To: Design
Subject: Kick-off, palm-sized indoor quadcopter

Our online toy brand needs a small quadcopter with guarded propellers for beginners who fly in the living room. Its predecessors in this market come back because they hit walls, break in the post or die with their battery. We plan 100,000 a year.

What it must do:
- Fly for 7 minutes on one charge. It runs at 3.7 V, to suit our existing single-cell charging lead, and takes about 9 W in steady flight.
- Obey our existing 2.4 GHz remote, and hold its height by itself when the sticks are released.
- Notice a wall 300 mm away in front, behind and on both sides, and keep off it.
- Keep its propellers away from walls, and from a flat hand laid on it from above.

Limits:
- At most 100 mm long, 100 mm wide and 36 mm high, so that it fits our small parcel.
- At most 40 g ready to fly, so that a hit on a person or a lamp is harmless.
- It survives a fall from a table, 850 mm, onto a hard floor.
- It takes a 10 N finger push on its top.
- It travels fully assembled in a plain carton, so nothing fragile may stick out.
- It meets the toy safety standards EN 71-1 and EN IEC 62115.

Ownership: a worn battery or a broken propeller must be replaceable at the kitchen table with nothing more than a small screwdriver. A child must not be able to fit the battery wrongly or get at the bare cell.

Price: it sells at about 35 euros with its remote. That leaves 8 euros for the aircraft itself, assembled and tested. The top should carry the brand's bright red with a gloss that looks good in product pictures.

Processes, materials and suppliers are open.

**Design reasoning**

**What 34 grams ask of four small rotors**

The brief allows 40 g. I budget 34 g, because every gram costs flight time. Each rotor then lifts 8.5 g, or 0.083 N.

I first weigh two coaxial rotors against four separate ones. One 90 mm disc has twice the area of four 32 mm discs and would hover on less power. But to move sideways it needs a tilting linkage or extra rotors. Four fixed propellers steer by speed alone, with no moving part besides the motors. At 8 euros that decides it.

The battery sets the spacing. Its bay is 19.8 mm wide outside, so it ends 9.9 mm from the centreline. With the rotor axes 54 mm apart across, the blade tips start at 27 − 16 = 11 mm, and the body stays out of the air that the rotors move. Lengthwise the axes are 46 mm apart. Guards 36 mm across give 90 × 82 mm overall.

A 37 mm rotor would use up the allowed width. At fixed thrust the torque grows with diameter, so the motors would carry 16 % more current and a third more winding heat, inside larger and heavier guards. I stay at 32 mm.

An ideal 32 mm disc needs 0.55 W for 0.083 N. I estimate 29,000 rpm and 0.31 mN m in hover, which is 0.94 W at the shaft. A brushed coreless motor, 6 × 15 mm, gives 0.59 mN m per ampere. It is good for 0.5 mN m continuously and 1.6 mN m stalled. Its own two bushes carry the rotor. Brushless motors would last longer, but each needs a three-phase controller, and the price rules them out. Gears would add eight wheels and their noise, so the propeller sits directly on the 0.8 mm shaft.

In hover each motor takes about 0.6 A. Four take 2.4 A, or 8.9 W at 3.7 V. A 300 mAh cell then lasts 0.3 / 2.4 h = 7.5 minutes; a 250 mAh cell would stop at 6.3. The weight and drag of the cages' finger rings, 3 % together, bring the larger cell to 7.3. A rotor caught in a curtain would draw 2.8 A, so the controller reads a shunt under each motor's transistor. It holds the mean under 1.5 A and stops all four if one stays there for 0.2 s. Four times 1.5 A is 6 A, within the cell's 7.5 A and the battery plug's 9 A.

**One frame that is guard, motor mount and leg**

Rings, struts, motor pods and tub are one injection moulding. Separate arms would need joints at the most heavily loaded places, and hands to fit them. Polypropylene is light and bends a long way before it breaks; ABS is stiffer, but heavier and less forgiving in a thin strut.

Each pod hangs from its ring on two thin vanes and one channel-shaped arm, 2.8 mm wide and 2.4 mm high. The arm is open below and takes the motor's two leads between pinch ribs. The pods reach down almost to the floor and serve as legs, with soft feet snapped in.

The motor is pushed down into its pod. Three crush ribs grip it, 0.25 mm tight at the seat and 0.03 mm at the mouth, and three slots let air reach the can. Where the mould halves shut on each other, in slots and wire windows, the edges lean 3 degrees. Only the round lens-shaped ornament on the chin needs a slide.

The ring's bore leaves 0.8 mm around the blade tips. The cover over each rotor has to be a separate piece, since the propeller goes on from above. It is a polypropylene cage with six spokes, held by three screws from below. Spokes alone would leave gaps of 10 mm at mid-span and 15 mm near the hoop, and a child's fingertip, about 8 mm thick, would pass. So two finger rings, 16.4 and 27.2 mm across, tie the spokes together, and the hole in the crown is 4.6 mm wide. No gap is wider than 4.7 mm. The air is still slow up there, about 3.3 m/s, so I estimate 0.0013 N of drag on the rings, 1.6 % of a rotor's lift. They add 0.5 g to the four cages. The cage's underside lies 5.7 mm above the highest point of the blades. To change a propeller, the owner undoes three screws and pulls it off the shaft. The propellers are moulded in nylon, in two hands. One dimple on a blade marks the anticlockwise hand and two the clockwise, and the same marks stand under the wings.

**A battery that a child can change**

A pouch cell behind a screwed door would be lighter, but it puts a soft lithium cell into a child's hands. I put it in a polypropylene case whose lid is welded on. The pack slides in from the tail and plugs itself into a socket under the board. The case leaves 0.9 mm over the 8 mm cell for swelling, and a foam pad cushions the cell's end.

A rib on the lid runs in a groove under the tail. Upside down, the rib meets the end of the belly and the pack stops 26 mm short of home. A barb 0.8 mm high drops into a window in a tongue of the belly. Beyond its thickened root the tongue bends over 8.7 mm at 1.2 mm thickness, so its strain is 3 × 1.2 × 0.8 / (2 × 8.7²) = 1.9 %, which polypropylene takes. I estimate 2 N to push the pack in and 6 N to pull it out.

**Seeing four walls with one eye**

Four distance modules would be simple and expensive. Instead, four 3 mm infrared emitters look out at nose, tail and wing tips, lit one at a time, and one receiver in the belly picks up every echo. Black nylon tubes keep their light out of the body, and a black rubber boot closes the receiver in from above. A barometer under open-cell foam holds the height.

The flight board is 0.8 mm glass-epoxy, level above the battery on four screw posts. The 31 mm antenna wire runs forward under the spine, where the parcel can't reach it.

The canopy is ABS, because it takes a glossy lacquer and polypropylene does not without pretreatment. Its wall is 1.0 mm. The power button is a tongue cut out of that wall, so there is no separate cap to lose. I estimate a 4 N push for the click, of which the switch takes 1.6 N. The root then sees 2.4 × 5 / (3.6 × 1² / 6) = 20 MPa, about half of what ABS bears. If the root didn't give, the 0.3 mm of travel would strain it by 3 × 1 × 0.3 / (2 × 5²) = 1.8 %, near yield: a longer neck has to be worked out, and its life tested.

At 100,000 a year all the rigid plastic pieces and the rubber ones are moulded, and the foam is die-cut. One screw, 1.2 × 3.5, serves all twenty places.

**Order of assembly**

Feet and motors go into the frame first, with the motors' plugs already on. Anticlockwise motors have white and black leads and go front right and rear left; clockwise ones have red and blue leads. All four sockets are wired alike, so the place decides the motor. The leads are tucked under the arms and the plugs passed through the windows at their roots. Then come the tested board, its plugs, the four sensors in their cradles, the canopy, propellers and cages. The battery goes in last. For service, once the battery is out, four screws free the canopy and four more the board.

**Against the brief**

- Size: met, 90 × 82 × 32 mm over guards, feet and spine. The drop bumpers may take up to 4 mm more height.
- Mass: met, 34.5 g as drawn, with the finger rings half a gram over my budget. Bumpers, deeper arms, a closed underside and the bigger cell for its drag have the other 5.5 g to share. None of these four is in the model yet: it has no bumpers, its arms and vanes are still the shallow ones, its rotors are still open to a fingertip from below, and its cell is still the 300 mAh one.
- Seven minutes at about 9 W: to be tested. The sum gives 7.3 minutes on a full, new cell before lamps and electronics. With the emitters, these draw up to 0.09 A and leave 7.0, so there is nothing in hand, and current rises with weight. The test flight needs the underside closed, the bumpers on and the bigger cell in.
- Lift: to be tested on a thrust stand, first of all. The finger rings raise my estimate for hover from 29,000 to 29,400 rpm. If that holds, 38,500 rpm gives (38,500 / 29,400)² = 1.71 times the weight. A pessimistic estimate gives only 27 g of thrust, which would not lift it; if the stand bears that out, motors or blades must change.
- 3.7 V supply: met by the single cell. Whether the existing charging lead fits the pack's plug is open: the buyer must name its connector. Remote and height hold: to be tested.
- Walls at 300 mm: to be tested. One receiver sees most of the lit spot ahead, but by my estimate only about half of those at the sides and behind. If that proves too little, it needs a second receiver. Keeping off the wall is to be tested too.
- Flat hand and walls: met at rest, with 5.7 mm above the blades and 0.8 mm beside them. Whether a hard hit or a pressing hand bends the guard onto the blades is to be tested. From above, a child's fingertip stops at the cage's 4.7 mm gaps.
- Fingertips from below: missed. A child can be hurt through the open underside. Rings like those of the cage would stand in the rotor's jet there, at about 8.5 m/s: I estimate 0.0095 N of drag, 11 % of the lift, and the flight would end after 6.3 minutes. Before release, the underside must be closed far enough to keep a child's fingertip off the blades. Slimmer ribs, and a cell that carries their drag, have to be worked out; the thrust stand must show what they cost in lift and flight time, and the safety assessment must judge the result.
- 850 mm drop: missed, and the weakest point. The fall carries 0.0345 × 9.81 × 0.85 = 0.288 J. The receiver's lens is 4.5 mm above the floor; stopping in that distance takes 64 N, or 16 N a foot, while I expect an arm to yield at 5 to 6 N. The arms will bend until lens and belly land, and may keep a set. Wider arms would block more air. Instead, before release, soft bumpers beside the battery bay, where they hide least from the receiver, must meet the floor ahead of the feet, and arms and vanes must grow deeper. A stop within the 4 mm of height still free takes 72 N if the force is even, and about 2.4 g of motor, pod and propeller then load each arm with 5 N. But plain rubber pushes back harder the further it is pressed: it would peak at 144 N and load each arm with 10 N. The bumpers' shape and hardness have to be worked out, and with them the depth of arms, vanes and their roots. A landing on one corner misses the bumpers and overloads one arm, so arms and feet must be laid out for that case and tested in it too.
- 10 N push: missed over a rotor, where one foot takes all of it and the arm yields at 5 to 6 N; the deeper arms and vanes must carry this as well. On the canopy, to be tested; past the click, the plunger passes the push to the switch.
- Parcel, EN 71-1 and EN IEC 62115: to be tested, once the underside is closed.
- Battery and propeller change: one small screwdriver is enough, but the pull that frees pack and propeller is to be tested. The pack can't go home upside down or, as its rib is off centre, back to front, and the cell is welded in.
- Red gloss: the canopy is lacquered red, but the brand has yet to judge shade and gloss on a sample.
- Cost: not costed. Brushed direct drive, the one-piece frame, the shared receiver and the single screw type serve it, but pieces, assembly and testing must be priced against the 8 euros.

Two smaller points remain. The centre of mass lies about 1.6 mm behind the rotors' middle, so the rear motors work slightly harder. And a strip of pod wall beside the lead groove is only about 0.5 mm thick; first shots must show that it fills.

design.py (build123d, millimetres) builds the pieces and their assembly, and ends with product, the parts list, where each made piece names the folder of its shop programs. Its other words: bodies: what moves as one, the first standing still; joins: how the copies of a body hold; joints: a tree, each at 0 in the pose drawn; after: joints that move first; holds_by: the pair that keeps a setting, or hand, or load; cables: drawn only; order: each copy with the way it comes from, and how far; show: about six seconds of the product at work; comes_out: pulls right out; limbs: a latch, tab or flap that bends as part of its piece; yearly: how many are made in a year; spec: the ratings, loads, sizes and flows of such a product; drives: what moves each axis; balances: it walks, flies, swims or balances. Part 1 of 2:

FILE: design.py
"""Palm-sized quadcopter with guarded rotors and four infrared distance sensors. The nose points to -y."""
import math
from functools import cache

from build123d import *


# Rotor pattern. A guard is drawn for the front left corner, about its motor's axis, and mirrored to the others.
ROTOR_X, ROTOR_Y = 27, 23
CORNERS = {"front right": (-1, -1), "front left": (1, -1), "rear left": (1, 1), "rear right": (-1, 1)}
LUG_ANGLES = (-30, 90, 210)  # cage screws, and the slots of the pod
VANE_ANGLES = (-90, 30)
ARM_ANGLE = 150
DRAFT = 1
WINDOW_LEAN = 3  # the edges of openings at which the halves of the mould shut on each other

# Guard ring
RING_R, RING_BORE_R, RING_FLARE = 18, 16.8, 0.08
RING_Z0, RING_Z1 = 21, 24.2
TAB_OUTLINE = ((-3.8, 21.1), (-2.5, 20.9), (-2.2, 18.2), (0.7, 16.2), (1.6, 16.3), (2.1, 20.9), (3.6, 21.1))  # across, height
TAB_FOOT, TAB_LEAN = 15.5, 3.5
LUG_R, LUG_D, LUG_Z0, LUG_Z1 = 18.8, 2.9, 20.8, 21.9
LUG_BLEND = 0.8
NICK_ANGLE, NICK_Z, NICK_SIZE = 111, 20.5, (2, 0.5, 0.2)

# Motor pod, vanes and arm
POD_Z0, POD_Z1, POD_D0, POD_D1, POD_EDGE = 1, 16.6, 8.25, 8.7, 0.7
POD_FLOOR, POD_CUP_D, POD_BORE, POD_LEAD_IN = 0.9, 4.4, 5.91, 0.3  # floor, cup and bore
BORE_DRAFT, GRIP_D, GRIP_W, GRIP_DRAFT = 0.7, 5.75, 0.9, 0.55  # the bore grips the motor's foot, and a crush rib behind each strut its length
SLOT_W, SLOT_TOP, SLOT_SILL, SLOT_CORNER = 2.6, 10.2, 3.2, 0.7
RELIEF_W, RELIEF_R = 3.1, 3  # a channel in the bore behind each slot, which gives the slot's inner edges their lean
GROOVE_ANGLE, GROOVE_W, GROOVE_R, GROOVE_SILL, NOTCH_W = 182, 1.3, 3.6, 12.8, 1.2  # the leads climb at a slot's edge, to a notch that is open above
BULGE_AT, BULGE_R = 2.2, 2.2  # a flat bulge keeps the wall behind that groove thick enough
VANE_W, VANE_RISE, VANE_T = 1.3, 0.9, 1.2  # in plan, from edge to edge, upright
VANE_POD, VANE_RING = (3.6, -0.2, 14), (17.3, -0.2, 17.7)  # radius, offset, height of the middle
PAD_R, PAD_D = 4.7, 1.5  # round pads at the roots of the vanes
ARM_W, ARM_H, ARM_WALL, ARM_Z0, ARM_Z1 = 2.8, 2.4, 0.8, 16, 19.5
PINCH_AT, PINCH_GAP, PINCH_D = (13.4, 15.8), 1.1, 0.7  # ribs that hold the two leads in the arm's channel

# Body of the frame
WALL = 0.9
BELLY, DECK, SEAM = 6.5, 17.9, 21.3
NOSE_Y, TAIL_Y, WING_X = -31.4, 31.6, 25
NOSE_CORNER, NOSE_CORNER_R, NOSE_ROOT = (7.3, -29.5), 3.5, (8.9, -22.5)
TAIL_CORNER, TAIL_CORNER_R, TAIL_ROOT = (4.9, 30.8), 1.2, (8.9, 23)
GUARD_LAP, WING_LAP_Y = 3, 9  # how far the body's outline runs on into the guards
BAY_X, BAY_WALL, BAY_Y1, BAY_FRONT, TUB_DRAFT, BAY_RAKE = 8.8, 1.1, 20.5, -14.9, 0.7, 4  # half width inside
STOP_X, STOP_Y, STOP_TOP = 6.5, -13.3, 14.4  # two ribs stop the battery before its plug bottoms
# Rails reach over the battery's edges at the height of the tail's deck. Rows: front and rear end, flare of the side, thickness of the wall
RAILS = ((-9.8, 6, 0.8, BAY_WALL), (15.2, 18, 0, 0.6))
RAIL_X, RAIL_TOP, RAIL_LEAD_IN, RAIL_RISE, RAIL_DRAFT = 7.5, 19.2, 1.8, 0.8, 0.55
KEY_X, KEY_W, KEY_H, KEY_PLAY, KEY_Y = -6.6, 1, 0.8, 0.3, (7.5, 37)  # a rib on the battery's lid runs in a groove of the deck, so it goes in one way up
HIP_X, HIP_Y, HIP_R, HIP_CORNER_R, BELLY_EDGE, CHEEK_EDGE = 13, 17.5, 18.6, 2, 1, 1.1
CHIN_FOOT_Y, CHIN_RAKE, CHIN_WALL = -21.2, 35, 1.6
CHIN_PLAN = ((9.1, -15), (6.4, -30.5))
PANEL_W0, PANEL_W1, PANEL_TOP, PANEL_DEPTH = 12.8, 10, 17.2, 0.5
LENS_Z, LENS_PROFILE = 12.4, ((1.5, -0.3), (2.05, 0.35), (2.7, 0.35), (3.2, -0.25), (3.6, 0))  # radius, height over the panel
WINDOW_W, WINDOW_L, WINDOW_SILL = 3.6, 2.4, 14.8  # the motor's plug passes under the arm's root into the body
GUSSET_W, GUSSET_L = 1, 1.4  # on both sides of that window, from the guard to the hip
CATCH_Y0, CATCH_W, CATCH_T, CATCH_SLIT = 9.5, 10, 1.2, 1  # battery detent: a tongue at the end of the belly
CATCH_Y, CATCH_WINDOW, CATCH_ROOT = 18.7, (6, 2.8), (22, 8, 1.8)  # the edge that holds, its window, and the stiff pad ahead of its root
BARB_W, BARB_H, BARB_HOLD, BARB_LEAD_IN, BARB_FLAT = 5, 0.8, 55, 30, 0.4  # the barb under the battery, with its ramps in degrees
PORT_Y, PORT_PLAY, PORT_PAD_D, PORT_PAD_H = -16.7, 0.1, (2.4, 0.8), 0.6  # the infrared receiver's opening, and four pads that its corners lie on
LAMP_X, LAMP_HOLE = 14.6, 3  # a status lamp shines down through each wing
MARK_AT, MARK_PITCH, MARK_BALL, MARK_DEPTH = (20.5, 3.4), 1.3, 0.6, 0.15

# Screws: thread-forming 1.2 x 3.5, one kind throughout
SCREW_D, SCREW_L, SCREW_HEAD_D, SCREW_HEAD_H = 1.2, 3.5, 2.3, 1
PILOT_D, CLEAR_D, BOSS_D = 0.95, 1.4, 2.6
BOARD_SCREWS = ((-10.9, 0), (10.9, 0), (-4.9, -23.2), (4.9, -23.2))
CANOPY_SCREWS = tuple((sx * 16.3, sy * 4.3) for sx, sy in CORNERS.values())

# Canopy. Rows: y, half width of the crest, half width and height of the shoulder, end and height of the cheek's blend
CANOPY_WALL, CANOPY_GAP_R, CANOPY_EDGE, WING_CORNER_R, WAIST_R = 1, 18.3, 0.5, 1.2, 4
CREST_Z, CREST_Y, CREST_R, CREST_CROWN, WING_DROP = 32, 1, 68, 0.3, 0.3
CANOPY_ROWS = (
    (-32, 3.5, 6.9, 22.5, 9.6, 19.5),
    (-24, 3.7, 7.2, 25.9, 10.2, 23.2),
    (-16, 3.9, 7.4, 28.2, 11.6, 25.0),
    (-8, 4.1, 7.5, 29.6, 13.2, 25.5),
    (0, 4.3, 7.5, 30.0, 13.9, 25.6),
    (8, 4.5, 7.2, 29.8, 13.4, 25.5),
    (16, 4.6, 6.5, 28.9, 11.8, 25.1),
    (24, 4.5, 5.8, 26.9, 9.8, 23.5),
    (32, 4.3, 5.3, 23.6, 8.6, 19.8),
)
BUTTON_Y, BUTTON_R, BUTTON_SLIT, BUTTON_NECK, BUTTON_ROOT_Y, BUTTON_LOW = 14.3, 3.2, 0.45, 3.6, 9.3, 28
SYMBOL_R, SYMBOL_W, SYMBOL_DEPTH = 2, 0.4, 0.2
PLUNGER_D, PLUNGER_PLAY = 1.6, 0.1  # under the button's middle, it takes the finger's push to the switch; the tongue bends 0.3 with about 4 N
KEEPER_AT, KEEPER_W, KEEPER_T, STOP_W = 3.1, 3.6, 1.1, 1.4  # ribs that hold the sensor tubes down and the emitters in
HOOD_R, HOOD_Y = 3.1, 32.4

# Distance sensors: mouth of each tube, and the way it looks
SENSORS = {"nose": ((0, -31.9, SEAM), -90), "left": ((25.5, 0, SEAM), 0), "tail": ((0, HOOD_Y, 22), 90), "right": ((-25.5, 0, SEAM), 180)}
TUBE_D, TUBE_BORE, TUBE_L, TUBE_PLAY = 4.3, 2.95, 5, 0.1
COLLAR_D, COLLAR_AT, COLLAR_L = 5.4, 2, 0.8
SADDLE_W, SADDLE_FROM, SADDLE_TO = 6.8, 1.1, 3.8
LED_D, LED_L, LED_FLANGE_D, LED_FLANGE_L, LED_PITCH, LED_LEG = 3, 4.3, 3.8, 1, 2.54, 2.5  # T-1 lamp

# Cage
HOOP_H, HOOP_BORE_R, CAGE_TOP = 1.1, 16.95, 31.6
CROWN_D, CROWN_BORE, CROWN_H, CROWN_BLEND = 6.2, 4.6, 1.1, 0.8
FINGER_RINGS = (8.2, 13.6)  # radii of two rings across the spokes; no gap from the crown to the hoop is wider than 4.7
SPOKES, SPOKE_W, SPOKE_KNEE_R, SPOKE_BOW, SPOKE_HEEL = 6, 0.8, 11.7, (15, 29.2), (17.75, 26.4)
CAGE_LUG_D, CAGE_LUG_RISE, SPOKE_FLARE = 2.4, 0.25, 0.7

# Drive: coreless motor 6 x 15, propeller pressed on its shaft
MOTOR_D, MOTOR_L, MOTOR_Z, SHAFT_D, SHAFT_L, MOTOR_NOSE_D = 6, 15, 19.2, 0.8, 4.5, 2.2
HUB_Z, HUB_H, HUB_D0, HUB_D1, HUB_DOME = 19.9, 5.4, 5.4, 5.8, 0.4
HUB_BORE, HUB_FLATS, HUB_FLOOR, HUB_RECESS = 0.84, 0.72, 0.7, (2.8, 0.4)  # three flats grip the shaft, whose tip stops on the floor
HUB_SEAT = MOTOR_Z + SHAFT_L - HUB_Z
MOTOR_SEAT, CUP_FLOOR = MOTOR_Z - MOTOR_L, POD_Z0 + POD_FLOOR
PROP_D, BLADES = 32, 3
BLADE_ROWS = (  # radius; leading edge: across, height; trailing edge: across, height; thickness
    (1.9, 1.5, 4.3, -1.5, 0.8, 0.7),
    (3.6, 2.7, 4.6, -2.4, 0.8, 0.7),
    (6.0, 3.5, 4.5, -3.0, 0.8, 0.7),
    (9.0, 2.8, 3.7, -2.7, 0.9, 0.7),
    (12.0, 2.1, 2.9, -2.2, 1.1, 0.68),
    (14.5, 1.6, 2.4, -1.7, 1.3, 0.68),
    (16.2, 1.3, 2.1, -1.4, 1.4, 0.68),
)
BLADE_CAMBER, BLADE_EDGE, BLADE_TIP_R = 0.04, 0.5, 1.3
PROP_ANGLES = {"front right": 76, "front left": 27, "rear left": 114, "rear right": 55}
FOOT_D, FOOT_STEM_D, FOOT_HEAD_D, FOOT_HEAD_H = 5.4, 2.4, 3, 0.4  # stem and head

# Flight board and what stands on it
BOARD_Z, BOARD_T = 19.5, 0.8
BOARD_TOP = BOARD_Z + BOARD_T
BOARD_OUTLINE = ((6.9, -25.3), (7.3, -20), (7.3, -8), (13.6, -8), (13.6, -2.3), (16, -2.3), (16, 2.3), (13.6, 2.3), (13.6, 8), (7.3, 8), (7.3, 22), (5.2, 25.8))
BOARD_REST, BOARD_CORNER_R = (3.6, 24.4), 1
MOTOR_SOCKET_AT, SENSOR_SOCKET_Y = (10, 4.6), -11
EZ_PITCH, EZ_SOCKET, EZ_PLUG, EZ_NECK, EZ_MOUTH, EZ_FLOOR = 1.2, (4.2, 4.5, 1.55), (3.4, 3.6, 1.35), (2.2, 0.5), 2.5, 0.2  # Molex Pico-EZmate
SH_PITCH, SH_DEPTH, SH_HEIGHT, SH_PLUG, SH_OFFSET = 1, 4.25, 2.9, 2, 0.45  # JST SH
PLUG_GRIP = 0.05
SWITCH_SIZE, SWITCH_H, SWITCH_KNOB, SWITCH_TRAVEL = (4.2, 3.2, 1.8), 2.5, (2.8, 2), 0.2
BAROMETER_AT, BAROMETER_SIZE, FOAM_SIZE = (0, -5.4), (2.5, 2, 0.95), (5, 5, 2)
ANTENNA_AT, ANTENNA_D, ANTENNA_RISE, ANTENNA_L, ANTENNA_HOLE = (5.1, 22), 0.5, 4.2, 31, 0.7  # a quarter wave at 2.4 GHz
RECEIVER_SIZE, RECEIVER_LENS_D, RECEIVER_LENS_AT, RECEIVER_PITCH = (6.95, 5, 2.8), 4, 2.8, 2.54  # Vishay Minicast
RECEIVER_Z, RECEIVER_LEG_X, RECEIVER_HOLE, RECEIVER_LEG = BELLY, 5.6, 0.8, (0.3, 0.5)  # the whole lens stands proud of the belly
RECEIVER_X = RECEIVER_SIZE[0] / 2 - RECEIVER_LENS_AT  # the middle of its body
RECEIVER_SILL = (RECEIVER_SIZE[2] - RECEIVER_LEG[0]) / 2  # its legs lie on a sill, so far above its face
BOOT_WALL, BOOT_GRIP, BOOT_POST, BOOT_SQUEEZE = 0.7, 0.1, (4.6, 2.2), 0.2  # a black boot shuts the receiver in, and props it against the battery's socket
POWER_PIN_Y, POWER_PITCH, POWER_PIN_D, POWER_HOLE, LEG_STUB = -20.3, 2.2, 0.9, 1.1, 0.6

# Battery: a pouch cell in a welded case that slides in from the tail
CELL_SIZE, CELL_HEAD, CELL_HEAD_H, CELL_Y = (15, 37, 8), 6, 3.2, 0.9  # with its protection; the case takes 15.5 x 37.5, and a tenth more in thickness
CASE_PLAN, CASE_H, CASE_WALL, CASE_FLOOR, CASE_CORNER_R = ((8.6, 0), (8.6, 38.6), (6.2, 41.5)), 9.6, 0.75, 0.7, 1
CASE_AT = (0, STOP_Y, BELLY + WALL)
LID_T, LID_LIP, WELD_BITE, WELD_DEPTH, WELD_LEAD_IN = 0.7, 0.5, 0.25, 0.8, 0.3  # shear joint: the lip is wider than the case's mouth by the bite on each side
PAD_SIZE = (9, 6, 4)
PLUG_W, PLUG_H, PLUG_NOSE, PLUG_FLANGE, PLUG_GAP, SOCKET_WALL = 5, 3, 4, 0.6, 0.4, 0.7
PLUG_Z = CASE_H - PLUG_H / 2
WIRE_D, MOTOR_WIRE_D, POWER_WIRE_D = 0.4, 0.6, 1.2  # AWG 32, 28 and 24

A_ROTORS, B_ROTORS = ("front right", "rear left"), ("front left", "rear right")
BASE = (Align.CENTER, Align.CENTER, Align.MIN)
HANG = (Align.CENTER, Align.CENTER, Align.MAX)
AXES = [(sx * ROTOR_X, sy * ROTOR_Y) for sx, sy in CORNERS.values()]


def lean(height, angle=DRAFT):
    return height * math.tan(math.radians(angle))


def polar(radius, angle):
    return radius * math.cos(math.radians(angle)), radius * math.sin(math.radians(angle))


def both_sides(half):
    """A closed outline from its half at +x."""
    return [*half, *[(-x, y) for x, y in reversed(half) if x]]


def turned(profile):
    """A solid of revolution about z from (radius, height) corners."""
    with BuildPart() as solid:
        with BuildSketch(Plane.XZ):
            with BuildLine():
                Polyline(*profile, close=True)
            make_face()
        revolve(axis=Axis.Z)
    return solid.part


def pilot(reach):
    """The hole for a screw that enters at z = 0 and reaches so far up: a lead-in, the hole and room under the tip."""
    return turned([(0, 0), (PILOT_D / 2 + 0.15, 0), (PILOT_D / 2, 0.2), (PILOT_D / 2, reach), (PILOT_D / 2 - 0.1, reach + 0.6), (0, reach + 0.6)])


def at_corners(shape):
    """The four copies of something that is drawn for the front left guard."""
    with BuildPart() as copies:
        with Locations((ROTOR_X, -ROTOR_Y)):
            add(shape)
        mirror(about=Plane.XZ)
        mirror(about=Plane.YZ)
    return copies.part


def sensor_place(name):
    """z runs along the sensor's line of sight, from the mouth of its tube; x lies level."""
    mouth, heading = SENSORS[name]
    return Location(Plane(mouth, x_dir=(*polar(1, heading + 90), 0), z_dir=(*polar(1, heading), 0)))


def body_plan(inset=0):
    """Nose, wings and tail seen from above, before the guards are cut out."""
    with BuildSketch() as plan:
        with BuildLine():
            flank = [NOSE_CORNER, NOSE_ROOT, (NOSE_ROOT[0] + GUARD_LAP, NOSE_ROOT[1] + 1), (WING_X, -WING_LAP_Y), (WING_X, WING_LAP_Y), (TAIL_ROOT[0] + GUARD_LAP, TAIL_ROOT[1] - 1), TAIL_ROOT, TAIL_CORNER]
            Polyline(*flank)
            Polyline(*[(-x, y) for x, y in flank])
            ThreePointArc(NOSE_CORNER, (0, NOSE_Y), (-NOSE_CORNER[0], NOSE_CORNER[1]))
            ThreePointArc(TAIL_CORNER, (0, TAIL_Y), (-TAIL_CORNER[0], TAIL_CORNER[1]))
        make_face()
        fillet(plan.vertices().group_by(Axis.Y)[0], NOSE_CORNER_R)
        fillet([v for v in plan.vertices() if v.Y > TAIL_CORNER[1] - 0.1], TAIL_CORNER_R)
        if inset:
            offset(amount=-inset, kind=Kind.INTERSECTION)
    return plan.sketch


# ---------------------------------------------------------------- frame
def vane_section(radius, across, height, rise=VANE_RISE):
    corners = [(-VANE_W / 2, (rise + VANE_T) / 2), (VANE_W / 2, (VANE_T - rise) / 2), (VANE_W / 2, -(rise + VANE_T) / 2), (-VANE_W / 2, (rise - VANE_T) / 2)]
    return Face(Wire.make_polygon([(radius, across + u, height + v) for u, v in corners]))


def arm_top(radius):
    return ARM_Z0 + (ARM_Z1 - ARM_Z0) * (radius - POD_D1 / 2) / (RING_BORE_R - POD_D1 / 2)


def arm_bar(r0, r1, width, under, over, draft):
    """A bar along +x that climbs with the arm, between two depths below its top; a positive draft narrows it downward."""
    corners = both_sides([(width / 2, over), (width / 2 - lean(under - over, draft), under)])
    with BuildPart() as bar:
        for radius in (r0, r1):
            with BuildSketch(Plane.YZ.offset(radius)):
                with BuildLine():
                    Polyline(*[(across, arm_top(radius) - depth) for across, depth in corners], close=True)
                make_face()
        loft(ruled=True)
    return bar.part


@cache
def ring_blank():
    """The guard ring before it is bored, with the tabs that carry the vanes."""
    with BuildPart() as ring:
        with Locations((0, 0, RING_Z0)):
            Cylinder(RING_R + 1, RING_Z1 - RING_Z0, align=BASE)
        for angle in VANE_ANGLES:
            with BuildSketch(Plane.YZ.rotated((0, 0, angle)).offset(RING_BORE_R - 1.5)) as tab:
                with BuildLine():
                    Polyline(*TAB_OUTLINE, (TAB_OUTLINE[-1][0], RING_Z0 + 1), (TAB_OUTLINE[0][0], RING_Z0 + 1), close=True)
                make_face()
                fillet([v for v in tab.vertices() if RING_Z0 - 0.5 < v.Y < RING_Z0], 1.2)
                fillet([v for v in tab.vertices() if v.Y < DECK + 0.5], 0.4)
            extrude(amount=3)
        add(turned([(0, TAB_FOOT), (RING_R - lean(SEAM - TAB_FOOT, TAB_LEAN), TAB_FOOT), (RING_R, SEAM), (RING_R - lean(RING_Z1 - SEAM), RING_Z1), (0, RING_Z1)]), mode=Mode.INTERSECT)
    return ring.part


def ring_bore():
    top = RING_BORE_R + RING_FLARE
    return turned([(0, TAB_FOOT - 1), (RING_BORE_R + lean(SEAM - TAB_FOOT + 1, 0.6), TAB_FOOT - 1), (RING_BORE_R, SEAM), (top, RING_Z1), (top, RING_Z1 + 1), (0, RING_Z1 + 1)])


def behind_slots(radius, sill):
    """Three channels from a sill up, with this radius at the motor's seat. Their floors lean as far as the slots reach, and have the bore's draft above."""
    knee = SLOT_TOP + 0.2
    top = radius + lean(knee - MOTOR_SEAT, WINDOW_LEAN)
    with BuildPart() as channels:
        for angle in LUG_ANGLES:
            with BuildSketch(Plane.YZ.rotated((0, 0, angle))):
                Polygon(*both_sides([(RELIEF_W / 2, sill), (RELIEF_W / 2 + lean(POD_Z1 - sill, BORE_DRAFT), POD_Z1)]), align=None)
            extrude(amount=POD_D1)
        add(turned([(0, sill), (radius - lean(MOTOR_SEAT - sill, WINDOW_LEAN), sill), (top, knee), (top + lean(POD_Z1 - knee, BORE_DRAFT), POD_Z1), (0, POD_Z1)]), mode=Mode.INTERSECT)
    return channels.part


def lead_groove():
    """The way of the leads: through the cup's wall, up beside a slot and out by the notch. Where it opens into the slot or the air, it leans."""
    across, half, bend = Plane.YZ.rotated((0, 0, GROOVE_ANGLE)), GROOVE_W / 2, MOTOR_SEAT + 0.4
    knee, top = (half + lean(height - CUP_FLOOR, BORE_DRAFT) for height in (SLOT_TOP + 0.1, POD_Z1))
    with BuildPart() as way:
        with BuildSketch(across):
            Polygon((-half, CUP_FLOOR), (knee - lean(SLOT_TOP + 0.1 - CUP_FLOOR, WINDOW_LEAN), CUP_FLOOR), (knee, SLOT_TOP + 0.1), (top, POD_Z1), (-top, POD_Z1), align=None)
        extrude(amount=POD_D1)
    with BuildPart() as corner:
        add(way.part)
        add(behind_slots(GROOVE_R, CUP_FLOOR), mode=Mode.INTERSECT)
    with BuildPart() as cup_wall:
        with BuildSketch(across):
            Polygon((0, CUP_FLOOR), (half, CUP_FLOOR), (half + lean(MOTOR_SEAT - CUP_FLOOR, WINDOW_LEAN), MOTOR_SEAT), (0, MOTOR_SEAT), align=None)
        extrude(amount=POD_D1)
        add(behind_slots(RELIEF_R - 0.05, CUP_FLOOR), mode=Mode.INTERSECT)
    with BuildPart() as groove:
        add(way.part)
        add(turned([(0, CUP_FLOOR), (GROOVE_R - 0.4, CUP_FLOOR), (GROOVE_R, bend), (GROOVE_R + lean(POD_Z1 - bend, BORE_DRAFT), POD_Z1), (0, POD_Z1)]), mode=Mode.INTERSECT)
        add([corner.part, cup_wall.part])
        with BuildSketch(Plane.XY.offset(GROOVE_SILL).rotated((0, 0, GROOVE_ANGLE))):
            Rectangle(BULGE_AT + BULGE_R + 0.3, NOTCH_W, align=(Align.MIN, Align.CENTER))
        extrude(amount=POD_Z1 - GROOVE_SILL, taper=-WINDOW_LEAN)
    return groove.part


@cache
def pod_room():
    """Seat of the motor with its ribs and lead-in, the cup under it and the way of the leads; the upper half of the mould forms them."""
    bore = POD_BORE / 2
    mouth = bore + lean(POD_Z1 - MOTOR_SEAT, BORE_DRAFT)
    with BuildPart() as ribs:
        with BuildSketch(Plane.XY.offset(MOTOR_SEAT)):
            for angle in (*VANE_ANGLES, ARM_ANGLE):
                Rectangle(POD_D1, GRIP_W, rotation=angle, align=(Align.MIN, Align.CENTER))
        extrude(amount=POD_Z1 - MOTOR_SEAT, taper=BORE_DRAFT)
        add(turned([(0, MOTOR_SEAT), (GRIP_D / 2, MOTOR_SEAT), (GRIP_D / 2 + lean(POD_Z1 - 1 - MOTOR_SEAT, GRIP_DRAFT), POD_Z1 - 1), (mouth + 2 * POD_LEAD_IN, POD_Z1), (0, POD_Z1)]), mode=Mode.SUBTRACT)
    with BuildPart() as room:
        add(turned([(0, POD_Z0), (FOOT_STEM_D / 2, POD_Z0), (FOOT_STEM_D / 2 + 0.02, CUP_FLOOR), (POD_CUP_D / 2 - 0.05, CUP_FLOOR), (POD_CUP_D / 2, MOTOR_SEAT), (bore, MOTOR_SEAT),
                    (mouth, POD_Z1 - POD_LEAD_IN), (mouth + POD_LEAD_IN, POD_Z1), (0, POD_Z1)]))
        add(behind_slots(RELIEF_R, SLOT_SILL))
        add(lead_groove())
        add(ribs.part, mode=Mode.SUBTRACT)
    return room.part


def strut_root(across, height, width):
    """A shallow pad on the ring over the end of a strut."""
    # Its face leans for the upper half of the mould
    top, back = SEAM + 0.3, RING_BORE_R + 0.4
    with BuildPart() as pad:
        add(turned([(RING_BORE_R - lean(SEAM - height, 2) - 0.01, height), (back, height), (back, top), (RING_BORE_R + 0.02, top)]))
        with Locations((0, across, height)):
            Box(RING_R, width - 0.02, top - height, align=(Align.MIN, Align.CENTER, Align.MIN), mode=Mode.INTERSECT)
    return pad.part


@cache
def pod_with_struts():
    with BuildPart() as pod:
        with Locations((0, 0, POD_Z0)):
            Cone(POD_D0 / 2, POD_D1 / 2, POD_Z1 - POD_Z0, align=BASE)
        fillet(pod.edges().group_by(Axis.Z)[0], POD_EDGE)
        with Locations(polar(BULGE_AT, GROOVE_ANGLE)):
            add(turned([(0, POD_Z0), (BULGE_R - 1, POD_Z0), (BULGE_R, POD_Z0 + 1), (BULGE_R + lean(POD_Z1 - POD_Z0, 0.6), POD_Z1), (0, POD_Z1)]))
        with BuildPart(mode=Mode.SUBTRACT) as slots:  # three slots open the can to the air
            for angle in LUG_ANGLES:
                with BuildSketch(Plane.YZ.rotated((0, 0, angle))) as slot:
                    Trapezoid(SLOT_W + 2 * lean(SLOT_TOP), SLOT_TOP, 90 - DRAFT, align=(Align.CENTER, Align.MIN))
                    fillet(slot.vertices().group_by(Axis.Y)[-1], SLOT_CORNER)
                extrude(amount=POD_D1)
            floor = GRIP_D / 2 - 0.1
            add(turned([(0, 0), (floor - lean(SLOT_SILL, 2), 0), (floor, SLOT_SILL), (floor, SLOT_TOP + 1), (0, SLOT_TOP + 1)]), mode=Mode.SUBTRACT)
        for angle in VANE_ANGLES:
            with BuildPart(mode=Mode.PRIVATE) as vane:
                loft([vane_section(*VANE_POD), vane_section(*VANE_RING)], ruled=True)
                with Locations((PAD_R, VANE_POD[1], VANE_POD[2] - 0.4)):
                    Cylinder(PAD_D / 2, POD_Z1 - VANE_POD[2] + 0.4, align=BASE)
                add(strut_root(VANE_RING[1], VANE_RING[2] - 0.2, VANE_W))
            add(vane.part, rotation=(0, 0, angle))
        add(arm_bar(POD_BORE / 2 + 0.6, RING_R - 0.3, ARM_W, ARM_H, 0, DRAFT), rotation=(0, 0, ARM_ANGLE))
        add(strut_root(0, ARM_Z1 - 0.3, ARM_W - 0.1), rotation=(0, 0, ARM_ANGLE))
        add(pod_room(), mode=Mode.SUBTRACT)
    return pod.part


def lug_plan(diameter, ring_r):
    """Three lugs with their blends into a ring."""
    with BuildSketch() as plan:
        Circle(ring_r)
        with Locations(*[polar(LUG_R, angle) for angle in LUG_ANGLES]):
            Circle(diameter / 2)
        fillet([v for v in plan.vertices() if abs(math.hypot(v.X, v.Y) - ring_r) < 0.01], LUG_BLEND)
    return plan.sketch


def screw_lugs():
    with BuildPart() as lugs:
        with BuildSketch(Plane.XY.offset(LUG_Z0)):
            add(lug_plan(LUG_D, RING_R - 0.3))
            with Locations(*[polar(LUG_R, angle) for angle in LUG_ANGLES]):
                Circle(LUG_D, mode=Mode.INTERSECT)
            Circle(RING_BORE_R + 0.5, mode=Mode.SUBTRACT)
        extrude(amount=LUG_Z1 - LUG_Z0)
    return lugs.part


def arm_channel():
    """Open below; two pairs of ribs pinch the leads in it."""
    with BuildPart() as channel:
        add(arm_bar(POD_D1 / 2 + 0.1, RING_R + 0.3, ARM_W - 2 * ARM_WALL, ARM_H + 0.5, ARM_WALL, -DRAFT))
        with Locations(*[(radius, side * (PINCH_GAP + PINCH_D) / 2, arm_top(radius)) for radius in PINCH_AT for side in (-1, 1)]):
            Cone(PINCH_D / 2 - 0.02, PINCH_D / 2 + 0.04, ARM_H + 1, align=HANG, mode=Mode.SUBTRACT)
    return channel.part


def guard_cuts():
    """Notches and holes for the cage's lugs, the channel under the arm and the nick beside the wing."""
    width, height, depth = NICK_SIZE
    with BuildPart() as cuts:
        with Locations(*[(*polar(LUG_R, angle), LUG_Z1) for angle in LUG_ANGLES]):
            Cone(CAGE_LUG_D / 2 + 0.01, CAGE_LUG_D / 2 + 0.04, RING_Z1 - LUG_Z1 + 0.5, align=BASE)
            Cylinder(CLEAR_D / 2, LUG_Z1 - LUG_Z0, align=HANG)
        add(arm_channel(), rotation=(0, 0, ARM_ANGLE))
        with BuildSketch(Plane.YZ.rotated((0, 0, NICK_ANGLE)).offset(RING_BORE_R + depth - 0.03)):
            with Locations((0, NICK_Z)):
                Rectangle(width, height - depth)
        extrude(amount=-2 * depth, taper=-40)
    return cuts.part


def chin_plane(depth=0):
    """The raked face under the nose; z points out of it, y up along it."""
    return Plane((0, CHIN_FOOT_Y, BELLY), x_dir=(1, 0, 0), z_dir=(0, *polar(1, 180 + CHIN_RAKE))).offset(-depth)


def along_chin(height):
    return (height - BELLY) / math.cos(math.radians(CHIN_RAKE))


def tub(inset=0):
    """Battery bay, hips and chin. With an inset it is the room inside, open above and at the rear."""
    top = Plane.XY.offset(DECK + (inset or 0.1))
    depth = BELLY + inset - top.origin.Z
    with BuildPart() as bay:
        with BuildSketch(top):
            Rectangle(2 * (BAY_X + (0 if inset else BAY_WALL)), BAY_Y1 + 1, align=(Align.CENTER, Align.MIN))
        extrude(amount=depth, taper=TUB_DRAFT)
        if not inset:
            fillet(bay.edges().group_by(Axis.Z)[0].filter_by(Axis.Y), BELLY_EDGE - 0.1)
            split(bisect_by=Plane((0, BAY_Y1, BELLY), z_dir=(0, *polar(1, -BAY_RAKE))), keep=Keep.BOTTOM)
    with BuildPart() as hips:
        with BuildSketch(top) as plan:
            side = HIP_X - (BAY_WALL if inset else 0)
            Rectangle(2 * side, -2 * BAY_FRONT if inset else 2 * HIP_Y)
            with Locations(*AXES):
                Circle(HIP_R + inset, mode=Mode.SUBTRACT)
            fillet([v for v in plan.vertices() if abs(v.X) > side - 0.01], HIP_CORNER_R - inset)
        extrude(amount=depth, taper=TUB_DRAFT)
        if not inset:
            fillet([e for e in hips.edges().group_by(Axis.Z)[0] if abs(e.center().X) > 1], BELLY_EDGE)
    with BuildPart() as chin:
        with BuildSketch(top):
            with BuildLine():
                Polyline(*both_sides([(x - inset, y + inset) for x, y in CHIN_PLAN]), close=True)
            make_face()
        extrude(amount=depth, taper=TUB_DRAFT)
        split(bisect_by=chin_plane(CHIN_WALL if inset else 0), keep=Keep.BOTTOM)
        if not inset:
            fillet([e for e in chin.edges() if abs(e.center().X) > 1 and e.center().Z < DECK and e.center().Y < 1 - HIP_Y], CHEEK_EDGE)
    with BuildPart() as solid:
        add([bay.part, hips.part, chin.part])
    return solid.part


def lens_plane():
    plane = chin_plane(PANEL_DEPTH)
    return Plane(plane.origin + plane.y_dir * along_chin(LENS_Z - lean(PANEL_DEPTH, CHIN_RAKE)), plane.x_dir, plane.z_dir)


def lens_face(reach):
    """All that lies in front of the dummy lens, out to reach: its dome, ring and groove."""
    rim = LENS_PROFILE[-1][0]
    with BuildPart() as front:
        with BuildSketch(Plane.XZ):
            with BuildLine():
                TangentArc((0, 0.2), LENS_PROFILE[0], tangent=(1, 0))
                Polyline(*LENS_PROFILE, (rim + lean(reach, 3), reach), (0, reach), (0, 0.2))
            make_face()
        revolve(axis=Axis.Z)
    return lens_plane().location * front.part


def collar(play=0):
    """The collar of a sensor tube; its two flats keep the tube from turning."""
    with BuildPart() as ring:
        with BuildSketch(Plane.XY.offset(play - COLLAR_AT)):
            Circle(COLLAR_D / 2 + play)
            Rectangle(2 * COLLAR_D, TUBE_D + 0.1 + 2 * play, mode=Mode.INTERSECT)
        extrude(amount=-COLLAR_L - 2 * play)
    return ring.part


def tube_seat():
    """Room of a sensor tube and its collar."""
    with BuildPart() as seat:
        with Locations((0, 0, 1)):
            Cylinder(TUBE_D / 2 + TUBE_PLAY, TUBE_L + 1, align=HANG)
        add(collar(TUBE_PLAY))
    return seat.part


@cache
def frame_room():
    """The inside of deck and tub."""
    with BuildPart() as room:
        with BuildSketch(Plane.XY.offset(SEAM)):
            add(body_plan(WALL))
        extrude(amount=DECK + WALL - SEAM, taper=DRAFT)
        with Locations(*[(x, y, SEAM) for x, y in AXES]):
            Cone(RING_R + 0.03 + lean(SEAM - DECK, 2), RING_R + 0.03, SEAM - DECK, align=HANG, mode=Mode.SUBTRACT)
        add(tub(WALL))
    return room.part


def lead_window():
    height = DECK + WALL - WINDOW_SILL + 0.1
    with BuildPart() as window:
        with BuildSketch(Plane.XY.offset(WINDOW_SILL).rotated((0, 0, ARM_ANGLE))):
            with Locations((RING_R + 0.1 + lean(height, WINDOW_LEAN), 0)):
                Rectangle(WINDOW_L, WINDOW_W, align=(Align.MIN, Align.CENTER))
        extrude(amount=height, taper=-WINDOW_LEAN)
    return window.part


def root_gussets():
    """They carry the arm's moment past the window into deck and hip."""
    with BuildPart() as gussets:
        with BuildSketch(Plane.XY.offset(DECK + WALL / 2).rotated((0, 0, ARM_ANGLE))):
            with Locations(*[(RING_R - 0.6, side * ((WINDOW_W + GUSSET_W) / 2 + 0.25)) for side in (-1, 1)]):
                Rectangle(GUSSET_L + 0.4, GUSSET_W, align=(Align.MIN, Align.CENTER))
        extrude(amount=SEAM - DECK - WALL / 2 - 0.2, taper=DRAFT)
    return gussets.part


def rail_growth(height):
    """How far the ends of a rail, and the room under it, have spread at this height."""
    return lean(RAIL_TOP - height, WINDOW_LEAN) + 0.1


def rail_outline(row, inner, side, height):
    """Corners of a rail's plan between two x; the outer side flares at the rear, and both ends lean."""
    front, rear, flare, _ = row
    grow = rail_growth(height)
    knee = [(side, rear - RAIL_LEAD_IN)] if flare else []
    return [(inner, front - grow), (side, front - grow), *knee, (side + flare * (1 + grow / RAIL_LEAD_IN), rear + grow), (inner, rear + grow)]


@cache
def rail_rooms():
    """The room under the rails, with the ramp at each rear end. It runs out through the belly, where it vents the battery."""
    top = DECK + RAIL_RISE + 0.1
    with BuildPart() as rooms:
        for row in RAILS:
            with BuildPart() as room:
                for height in (BELLY - 1, top):
                    with BuildSketch(Plane.XY.offset(height)):
                        Polygon(*rail_outline(row, RAIL_X - rail_growth(height), BAY_X + lean(DECK - height, RAIL_DRAFT), height), align=None)
                loft(ruled=True)
                front, rear = row[:2]
                with BuildSketch(Plane.YZ):
                    Polygon((front - 1, DECK), (rear - RAIL_LEAD_IN, DECK), (rear, DECK + RAIL_RISE), (rear + 1, DECK + RAIL_RISE), (rear + 1, SEAM), (front - 1, SEAM), align=None)
                extrude(amount=HIP_X, mode=Mode.SUBTRACT)
        mirror(about=Plane.YZ)
    return rooms.part


def rails():
    """Solid blocks, before their rooms are cut."""
    with BuildPart() as blocks:
        for row in RAILS:
            for height in (BELLY + WALL / 2, RAIL_TOP):
                draft = lean(RAIL_TOP - height, RAIL_DRAFT)
                with BuildSketch(Plane.XY.offset(height)):
                    Polygon(*rail_outline(row, RAIL_X - draft, BAY_X + row[3] + draft, height), align=None)
            loft(ruled=True)
        mirror(about=Plane.YZ)
    return blocks.part


def key_way(wall=0):
    """The groove under the tail for the battery's key; with a wall, the tunnel over it."""
    with BuildPart() as way:
        with Locations((KEY_X, BAY_Y1, DECK)):
            Box(KEY_W + 2 * (KEY_PLAY + wall), TAIL_Y - BAY_Y1 + 1, KEY_H + 0.05 + wall, align=(Align.CENTER, Align.MIN, Align.MIN))
        split(bisect_by=Plane((0, BAY_Y1 + 0.85, DECK), z_dir=(0, *polar(1, -WINDOW_LEAN))))
        if wall:
            with BuildSketch(Plane.XY.offset(DECK)):
                add(body_plan(WALL / 2))
            extrude(amount=SEAM - DECK, mode=Mode.INTERSECT)
    return way.part


def receiver_port():
    """The opening that locates the receiver's body; it widens upward as a lead-in."""
    with BuildPart() as port:
        with BuildSketch(Plane.XY.offset(RECEIVER_Z)):
            with Locations((RECEIVER_X, PORT_Y)):
                Rectangle(RECEIVER_SIZE[0] + 2 * PORT_PLAY, RECEIVER_SIZE[1] + 2 * PORT_PLAY)
        extrude(amount=RECEIVER_SILL + 0.1, taper=-12)
    return port.part


def detent_slits():
    """The slits beside the tongue and the window for the barb, as a sketch."""
    with BuildSketch() as slits:
        with Locations(*[(side * (CATCH_W + CATCH_SLIT) / 2, BAY_Y1) for side in (-1, 1)]):
            SlotOverall(2 * (BAY_Y1 - CATCH_Y0), CATCH_SLIT, rotation=90)
        with Locations((0, CATCH_Y)):
            RectangleRounded(*CATCH_WINDOW, 0.4, align=(Align.CENTER, Align.MAX))
    return slits.sketch


def ridge(width, height, front=40, rear=40):
    """A ridge along x that hangs under z = 0, with the angles of its two ramps; the foot of the rear one lies on y = 0."""
    crest = -lean(height, 90 - rear)
    with BuildPart() as bar:
        with BuildSketch(Plane.YZ):
            with BuildLine():
                Polyline((0, 0), (crest - BARB_FLAT - lean(height, 90 - front), 0), (crest - BARB_FLAT, -height), (crest, -height), close=True)
            make_face()
        extrude(amount=width / 2, both=True)
    return bar.part


def hand_marks(count):
    """Places of one dimple or two along x."""
    return [(k - (count - 1) / 2) * MARK_PITCH for k in range(count)]


@cache
def frame_body():
    """Deck and tub with their posts and saddles, before the guards are joined on."""
    with BuildPart() as belly:
        add(tub())
        with BuildSketch(chin_plane()) as panel:
            with BuildLine():
                Polyline(*both_sides([(PANEL_W0 / 2, -1), (PANEL_W1 / 2, along_chin(PANEL_TOP))]), close=True)
            make_face()
            fillet(panel.vertices().group_by(Axis.Y)[-1], 1)
        extrude(amount=-PANEL_DEPTH, mode=Mode.SUBTRACT)
        with Locations(lens_plane().location):
            Cylinder(LENS_PROFILE[-1][0] - 0.2, 0.4, align=BASE)
        add(lens_face(0.6), mode=Mode.SUBTRACT)
        for width, front, rear, thick in ((CATCH_W + CATCH_SLIT, CATCH_Y0 - 1, BAY_Y1 - 0.1, CATCH_T), (CATCH_ROOT[0], CATCH_Y0 + 0.8 - CATCH_ROOT[1], CATCH_Y0 + 0.8, CATCH_ROOT[2])):
            with BuildSketch(Plane.XY.offset(BELLY)):  # the detent's tongue and its root are thicker than the belly
                with Locations((0, front)):
                    Rectangle(width, rear - front, align=(Align.CENTER, Align.MIN))
            extrude(amount=WALL - thick, taper=40)
        with Locations((RECEIVER_X, PORT_Y, BELLY)), GridLocations(*RECEIVER_SIZE[:2], 2, 2):
            Cone(PORT_PAD_D[1] / 2, PORT_PAD_D[0] / 2, PORT_PAD_H, align=HANG)
    with BuildPart() as body:
        add(belly.part)
        with BuildSketch(Plane.XY.offset(SEAM)):
            add(body_plan())
        extrude(amount=DECK - SEAM, taper=DRAFT)
        add(frame_room(), mode=Mode.SUBTRACT)
        add([rails(), key_way(CASE_WALL)])
        add([rail_rooms(), key_way()], mode=Mode.SUBTRACT)
        for name in SENSORS:
            mouth, heading = SENSORS[name]
            with BuildSketch(Plane((*mouth[:2], DECK + 0.4), x_dir=(*polar(1, heading), 0), z_dir=(0, 0, 1))):
                with Locations((-SADDLE_FROM, 0)):
                    Rectangle(SADDLE_TO - SADDLE_FROM, SADDLE_W, align=(Align.MAX, Align.CENTER))
            extrude(amount=SEAM - DECK - 0.4)
        add([sensor_place(name) * tube_seat() for name in SENSORS], mode=Mode.SUBTRACT)
        with BuildPart() as posts:
            with Locations(*[(x, y, BELLY) for x, y in BOARD_SCREWS]):
                Cone(BOSS_D / 2 + lean(BOARD_Z - BELLY, 0.9), BOSS_D / 2, BOARD_Z - BELLY, align=BASE)
            with BuildSketch(Plane.XY.offset(DECK + WALL)):  # the front posts are joined to the cheeks
                with Locations(*[(x + math.copysign(1.1, x), y) for x, y in BOARD_SCREWS[2:]]):
                    Rectangle(2.2, BOSS_D - 0.4)
            extrude(amount=BELLY - DECK, taper=-DRAFT)
            split(bisect_by=chin_plane(CHIN_WALL - 0.3), keep=Keep.BOTTOM)
        with BuildPart() as stops:
            with BuildSketch(Plane.XY.offset(STOP_TOP)):
                with Locations((0, STOP_Y - WALL / 2)), GridLocations(STOP_X + HIP_X, 0, 2, 1):
                    Rectangle(HIP_X - STOP_X, WALL)
            extrude(amount=BELLY - STOP_TOP, taper=-TUB_DRAFT)
            add(tub(WALL), mode=Mode.INTERSECT)
        with Locations(*[(x, y, BOARD_Z) for x, y in BOARD_SCREWS]):
            add(pilot(SCREW_L - BOARD_T), rotation=(180, 0, 0), mode=Mode.SUBTRACT)
        with Locations(*[(x, y, BELLY) for x, y in BOARD_SCREWS[:2]]):  # the tall posts are cored from below
            Cone(0.75, 0.6, BOARD_Z - SCREW_L - WALL - BELLY, align=BASE, mode=Mode.SUBTRACT)
        with Locations(*[(side * BOARD_REST[0], BOARD_REST[1], DECK + WALL) for side in (-1, 1)]):
            Cylinder(0.8, BOARD_Z - DECK - WALL, align=BASE)
        with Locations(*[(x, y, DECK) for x, y in CANOPY_SCREWS]):
            Cylinder(CLEAR_D / 2, WALL, align=BASE, mode=Mode.SUBTRACT)
        with BuildSketch(Plane.XY.offset(BELLY + WALL)):
            add(detent_slits())
        extrude(amount=-CATCH_ROOT[2], mode=Mode.SUBTRACT)
        with Locations((RECEIVER_X + RECEIVER_SIZE[0] / 2 + PORT_PLAY, PORT_Y, RECEIVER_Z + RECEIVER_SILL)):
            Box(1.1, RECEIVER_SIZE[1] + 1.2, RECEIVER_SILL - WALL / 2, align=(Align.MIN, Align.CENTER, Align.MAX))
        add(receiver_port(), mode=Mode.SUBTRACT)
        with Locations((-LAMP_X, 0, DECK), (LAMP_X, 0, DECK)):
            Cone(LAMP_HOLE / 2, LAMP_HOLE / 2 - 0.2, WALL, align=BASE, mode=Mode.SUBTRACT)
        for name, (sx, sy) in CORNERS.items():
            with Locations(*[(sx * MARK_AT[0] + step, sy * MARK_AT[1], DECK + MARK_DEPTH - MARK_BALL) for step in hand_marks(1 if name in A_ROTORS else 2)]):
                Sphere(MARK_BALL, mode=Mode.SUBTRACT)
    return body.part


@cache
def make_frame():
    with BuildPart() as frame:
        add(frame_body())
        add(at_corners(ring_blank()))
        add(at_corners(ring_bore()), mode=Mode.SUBTRACT)
        add(at_corners(pod_with_struts()))
        add(at_corners(screw_lugs()))
        add(at_corners(root_gussets()))
        add(at_corners(guard_cuts()), mode=Mode.SUBTRACT)
        add(at_corners(lead_window()), mode=Mode.SUBTRACT)
    return frame.part


# ---------------------------------------------------------------- canopy
def crest_height(y):
    return CREST_Z - CREST_R + math.sqrt(CREST_R**2 - (y - CREST_Y) ** 2)

def canopy_section(row, wall):
    """Crowned crest, shoulder, cheek and wing across the canopy; with a wall, the same inside."""
    y, crest, shoulder, shoulder_z, blend, wing_z = row
    drop = wall * CREST_R / math.sqrt(CREST_R**2 - (y - CREST_Y) ** 2)
    top, edge = crest_height(y) - drop, WING_X + 2
    crest, shoulder, shoulder_z, blend, wing_z = crest - 0.25 * wall, shoulder - 0.65 * wall, shoulder_z - 0.85 * drop, blend - 0.7 * wall, wing_z - drop
    run, fall = blend - shoulder, shoulder_z - wing_z
    half = [(crest, top - CREST_CROWN), (shoulder, shoulder_z), (shoulder + 0.4 * run, shoulder_z - 0.5 * fall), (shoulder + 0.55 * run, wing_z), (blend, wing_z), (edge, wing_z - WING_DROP), (edge, TAB_FOOT)]
    left, right = ([Vector(side * x, y, z) for x, z in half] for side in (-1, 1))
    edges = [Edge.make_three_point_arc(left[0], (0, y, top), right[0]), Edge.make_line(left[6], right[6])]
    for p in (left, right):
        edges += [Edge.make_line(p[0], p[1]), Edge.make_bezier(*p[1:5]), Edge.make_line(p[4], p[5]), Edge.make_line(p[5], p[6])]
    return Face(Wire(edges))


@cache
def canopy_form(wall=0):
    with BuildPart() as form:
        loft([canopy_section(row, wall) for row in CANOPY_ROWS])
    return form.part


@cache
def canopy_body(wall=0):
    """The canopy as one solid; with a wall, the room inside it."""
    with BuildPart() as body:
        with BuildSketch(Plane.XY.offset(SEAM)) as plan:
            add(body_plan(wall))
            with Locations(*AXES):
                Circle(CANOPY_GAP_R + wall, mode=Mode.SUBTRACT)
            fillet([v for v in plan.vertices() if abs(v.X) > WING_X - wall - 0.01], WING_CORNER_R - wall / 2)
            if not wall:
                fillet([v for v in plan.vertices() if abs(abs(v.Y) - ROTOR_Y) < 1], WAIST_R)
        extrude(amount=CREST_Z - SEAM + 1, taper=DRAFT)
        add(canopy_form(wall), mode=Mode.INTERSECT)
        if not wall:
            skin = [f for f in body.faces() if f.bounding_box().min.Z > SEAM + 0.1]
            rim = [e for f in skin for e in f.edges() if sum(e.is_same(other) for g in skin for other in g.edges()) == 1]
            fillet([e for e in rim if abs(e.center().X) > ROTOR_X - RING_R], CANOPY_EDGE)
    return body.part


def button_slit():
    with BuildSketch() as slit:
        for grow, mode in ((BUTTON_SLIT, Mode.ADD), (0, Mode.SUBTRACT)):
            with Locations((0, BUTTON_Y)):
                Circle(BUTTON_R + grow, mode=mode)
                Rectangle(BUTTON_NECK + 2 * grow, BUTTON_Y - BUTTON_ROOT_Y, align=(Align.CENTER, Align.MAX), mode=mode)
        with Locations(*[(side * (BUTTON_NECK + BUTTON_SLIT) / 2, BUTTON_ROOT_Y) for side in (-1, 1)]):
            Circle(BUTTON_SLIT / 2)
    return slit.sketch


def button_symbol():
    with BuildSketch() as symbol:
        with Locations((0, BUTTON_Y)):
            Circle(SYMBOL_R + SYMBOL_W / 2)
            Circle(SYMBOL_R - SYMBOL_W / 2, mode=Mode.SUBTRACT)
            Rectangle(SYMBOL_R, 2 * SYMBOL_R, align=(Align.CENTER, Align.MAX), mode=Mode.SUBTRACT)
            Rectangle(SYMBOL_W, SYMBOL_R + SYMBOL_W, align=(Align.CENTER, Align.MAX))
    return symbol.sketch


def canopy_fittings():
    """Screw bosses, the button's plunger and the keepers of the sensor tubes, all hanging from the roof."""
    with BuildPart() as fittings:
        for spots, foot, d in ((CANOPY_SCREWS, DECK + WALL, BOSS_D), ([(0, BUTTON_Y)], BOARD_TOP + SWITCH_H + PLUNGER_PLAY, PLUNGER_D)):
            with Locations(*[(x, y, foot) for x, y in spots]):
                Cone(d / 2, d / 2 + lean(CREST_Z - foot, 0.6), CREST_Z - foot, align=BASE)
        for mouth, heading in SENSORS.values():
            for behind, width in ((KEEPER_AT, KEEPER_W), (TUBE_L + LED_FLANGE_L + 0.1, STOP_W)):
                with BuildSketch(Plane((*mouth[:2], mouth[2] + 1.2), x_dir=(*polar(1, heading), 0), z_dir=(0, 0, 1))):
                    with Locations((-behind, 0)):
                        Rectangle(KEEPER_T, width, align=(Align.MAX, Align.CENTER))
                extrude(amount=5, taper=-DRAFT)
        add(canopy_form(CANOPY_WALL / 2), mode=Mode.INTERSECT)
    return fittings.part


def canopy_arch(name, radius, start, length):
    """A round-topped bar along a sensor's axis that stands on the seam."""
    with BuildPart() as bar:
        with BuildSketch(Plane(sensor_place(name)).offset(start)):
            Circle(radius)
            Rectangle(2 * radius, radius + 1, align=(Align.CENTER, Align.MAX))
        extrude(amount=-length)
        split(bisect_by=Plane.XY.offset(SEAM))
    return bar.part


@cache
def canopy_outside():
    """The canopy's skin with the hood over the tail sensor, as one solid."""
    with BuildPart() as skin:
        add(canopy_body())
        add(canopy_arch("tail", HOOD_R, 0, 2))
    return skin.part


@cache
def make_canopy():
    with BuildPart() as symbol:
        with BuildSketch(Plane.XY.offset(BUTTON_LOW)):
            add(button_symbol())
        extrude(amount=CREST_Z)
        add(canopy_form(SYMBOL_DEPTH), mode=Mode.SUBTRACT)
    with BuildPart() as canopy:
        add(canopy_outside())
        add(canopy_body(CANOPY_WALL), mode=Mode.SUBTRACT)
        add(canopy_fittings())
        add([sensor_place(name) * tube_seat() for name in SENSORS], mode=Mode.SUBTRACT)
        add(canopy_arch("tail", TUBE_D / 2 + TUBE_PLAY, 1, COLLAR_AT + 0.9), mode=Mode.SUBTRACT)
        with Locations(*[(x, y, DECK + WALL) for x, y in CANOPY_SCREWS]):
            add(pilot(SCREW_L - WALL), mode=Mode.SUBTRACT)
        with BuildSketch(Plane.XY.offset(BUTTON_LOW)):
            add(button_slit())
        extrude(amount=CREST_Z, mode=Mode.SUBTRACT)
        add(symbol.part, mode=Mode.SUBTRACT)
    return canopy.part


# ---------------------------------------------------------------- cage, propellers, feet
def spoke_line(drop=0):
    """Crown, knee, bow and heel of a spoke's back; with a drop, its underside."""
    return (0, CAGE_TOP - drop), (SPOKE_KNEE_R - 0.3 * drop, CAGE_TOP - drop), (SPOKE_BOW[0] - 0.62 * drop, SPOKE_BOW[1] - 0.72 * drop), (SPOKE_HEEL[0] - 0.85 * drop, SPOKE_HEEL[1] - 0.55 * drop)


@cache
def cage_dome(drop=0):
    """The solid of revolution under the spokes' backs, or under their undersides."""
    crown, knee, bow, heel = spoke_line(drop)
    foot = (HOOP_BORE_R if drop else RING_R - 0.1, RING_Z1)
    with BuildPart() as dome:
        with BuildSketch(Plane.XZ) as section:
            with BuildLine():
                ThreePointArc(knee, bow, heel)
                Polyline(heel, foot, (0, RING_Z1), crown, knee)
            make_face()
            fillet([v for v in section.vertices() if v.X > 1 and v.Y > RING_Z1 + 0.1], 1.6 - drop)
        revolve(axis=Axis.Z)
    return dome.part


def spoke_foot():
    """The blend with which a spoke spreads onto the hoop."""
    half, sole = SPOKE_W / 2, RING_Z1 + HOOP_H
    with BuildPart() as foot:
        with BuildSketch(Plane.YZ.offset(HOOP_BORE_R + 0.1)):
            with BuildLine():
                for side in (-1, 1):
                    TangentArc((side * (half + SPOKE_FLARE + 0.2), sole - 0.03), (side * half, sole + SPOKE_FLARE), tangent=(-side, 0.15))
                Line((-half, sole + SPOKE_FLARE), (half, sole + SPOKE_FLARE))
                Line((-half - SPOKE_FLARE - 0.2, sole - 0.03), (half + SPOKE_FLARE + 0.2, sole - 0.03))
            make_face()
        extrude(amount=0.7)
    return foot.part


def finger_ring(radius):
    """A ring across the spokes, before it is cut to the dome; like them it widens downward."""
    foot, top, half = RING_Z1 + 1, CAGE_TOP + 0.3, SPOKE_W / 2
    wide = half + lean(top - foot, 0.6)
    return turned([(radius - wide, foot), (radius + wide, foot), (radius + half, top), (radius - half, top)])


@cache
def make_cage():
    """Lugs at 90, 210 and 330 degrees."""
    with BuildPart() as cage:
        with BuildSketch(Plane.XY.offset(RING_Z1 + 0.5)) as star:
            Circle(CROWN_D / 2 + lean(CAGE_TOP - RING_Z1, 0.6))
            for k in range(SPOKES // 2):
                Rectangle(2 * RING_R + 2, SPOKE_W + 2 * lean(CAGE_TOP - RING_Z1, 0.6), rotation=k * 360 / SPOKES)
            fillet([v for v in star.vertices() if math.hypot(v.X, v.Y) < CROWN_D], CROWN_BLEND)
        extrude(amount=CAGE_TOP - RING_Z1, taper=0.6)
        add([finger_ring(radius) for radius in FINGER_RINGS])
        add(cage_dome(), mode=Mode.INTERSECT)
        with Locations((0, 0, CAGE_TOP)):
            Cylinder(CROWN_BORE / 2, CROWN_H, align=HANG, mode=Mode.SUBTRACT)
        with PolarLocations(0, SPOKES):
            add(spoke_foot())
        add(turned([(0, RING_Z1), (RING_R, RING_Z1), (RING_R, RING_Z1 + HOOP_H - 0.2), (RING_R - 0.05, RING_Z1 + HOOP_H), (0, RING_Z1 + HOOP_H)]))
        with BuildSketch(Plane.XY.offset(RING_Z1)):
            add(lug_plan(CAGE_LUG_D - 0.1, RING_R - 0.1))
        extrude(amount=HOOP_H)
        add(cage_dome(CROWN_H), mode=Mode.SUBTRACT)
        with Locations(*[(*polar(LUG_R, angle), LUG_Z1) for angle in LUG_ANGLES]):
            r, top = CAGE_LUG_D / 2, RING_Z1 + HOOP_H - LUG_Z1
            add(turned([(0, 0), (r - 0.04, 0), (r, RING_Z1 - LUG_Z1), (r - 0.02, top), (r - 0.4, top + CAGE_LUG_RISE), (0, top + CAGE_LUG_RISE)]))
            add(pilot(SCREW_L - (LUG_Z1 - LUG_Z0)), mode=Mode.SUBTRACT)
    return cage.part


def blade_section(row):
    """A cambered section with blunt, upright edges, square to the blade's axis."""
    radius, lead, lead_z, trail, trail_z, thick = row
    nose, tail = Vector(radius, lead, lead_z), Vector(radius, trail, trail_z)
    chord = nose - tail
    normal, edge = Vector(0, -chord.Z, chord.Y).normalized(), Vector(0, 0, BLADE_EDGE / 2 * chord.length / chord.Y)
    middle = (nose + tail) / 2 + normal * BLADE_CAMBER * chord.length
    return Face(Wire([Edge.make_three_point_arc(nose + edge, middle + normal * thick / 2, tail + edge), Edge.make_line(tail + edge, tail - edge),
                      Edge.make_three_point_arc(tail - edge, middle - normal * thick / 2, nose - edge), Edge.make_line(nose - edge, nose + edge)]))


@cache
def blade():
    tip = PROP_D / 2
    with BuildPart() as one:
        loft([blade_section(row) for row in BLADE_ROWS])
        with BuildSketch():  # rounded tip
            with Locations((tip - BLADE_TIP_R - 0.3, 0)):
                Rectangle(3, 8, align=(Align.MIN, Align.CENTER))
                Ellipse(BLADE_TIP_R + 0.3, 1.8, mode=Mode.SUBTRACT)
        extrude(amount=HUB_H, mode=Mode.SUBTRACT)
    return one.part


def hub():
    recess_r, recess = HUB_RECESS[0] / 2, HUB_RECESS[1]
    with BuildPart() as solid:
        with BuildSketch(Plane.XZ):
            with BuildLine():
                Polyline((HUB_D1 / 2 - 0.7, HUB_H - 0.15), (HUB_D1 / 2 - 0.5, HUB_H), (HUB_D1 / 2 - 0.15, HUB_H), (HUB_D1 / 2, HUB_H - 0.2), (HUB_D0 / 2, 0), (recess_r + 0.1, 0), (recess_r, recess),
                         (HUB_BORE / 2 + 0.2, recess), (HUB_FLATS / 2 - 0.05, recess + 0.35), (0, recess + 0.35), (0, HUB_SEAT + HUB_FLOOR), (0.47, HUB_SEAT + HUB_FLOOR), (0.5, HUB_H + HUB_DOME), (1, HUB_H + HUB_DOME))
                TangentArc((1, HUB_H + HUB_DOME), (HUB_D1 / 2 - 0.7, HUB_H - 0.15), tangent=(1, 0))
            make_face()
        revolve(axis=Axis.Z)
        with BuildSketch():
            Circle(HUB_BORE / 2)
            RegularPolygon(HUB_FLATS / 2, 3, major_radius=False, mode=Mode.INTERSECT)
        extrude(amount=HUB_SEAT, mode=Mode.SUBTRACT)
    return solid.part


def marked_blade(count):
    """A blade with its dimples in the upper face, at its widest."""
    radius, lead, _, trail, _, _ = BLADE_ROWS[2]
    with BuildPart() as one:
        add(blade())
        for step in hand_marks(count):
            hits = blade().find_intersection_points(Axis((radius + step, (lead + trail) / 2, 0), (0, 0, 1)))
            spot, normal = max(hits, key=lambda hit: hit[0].Z)
            with Locations(spot + normal * (MARK_BALL - MARK_DEPTH)):
                Sphere(MARK_BALL, mode=Mode.SUBTRACT)
    return one.part
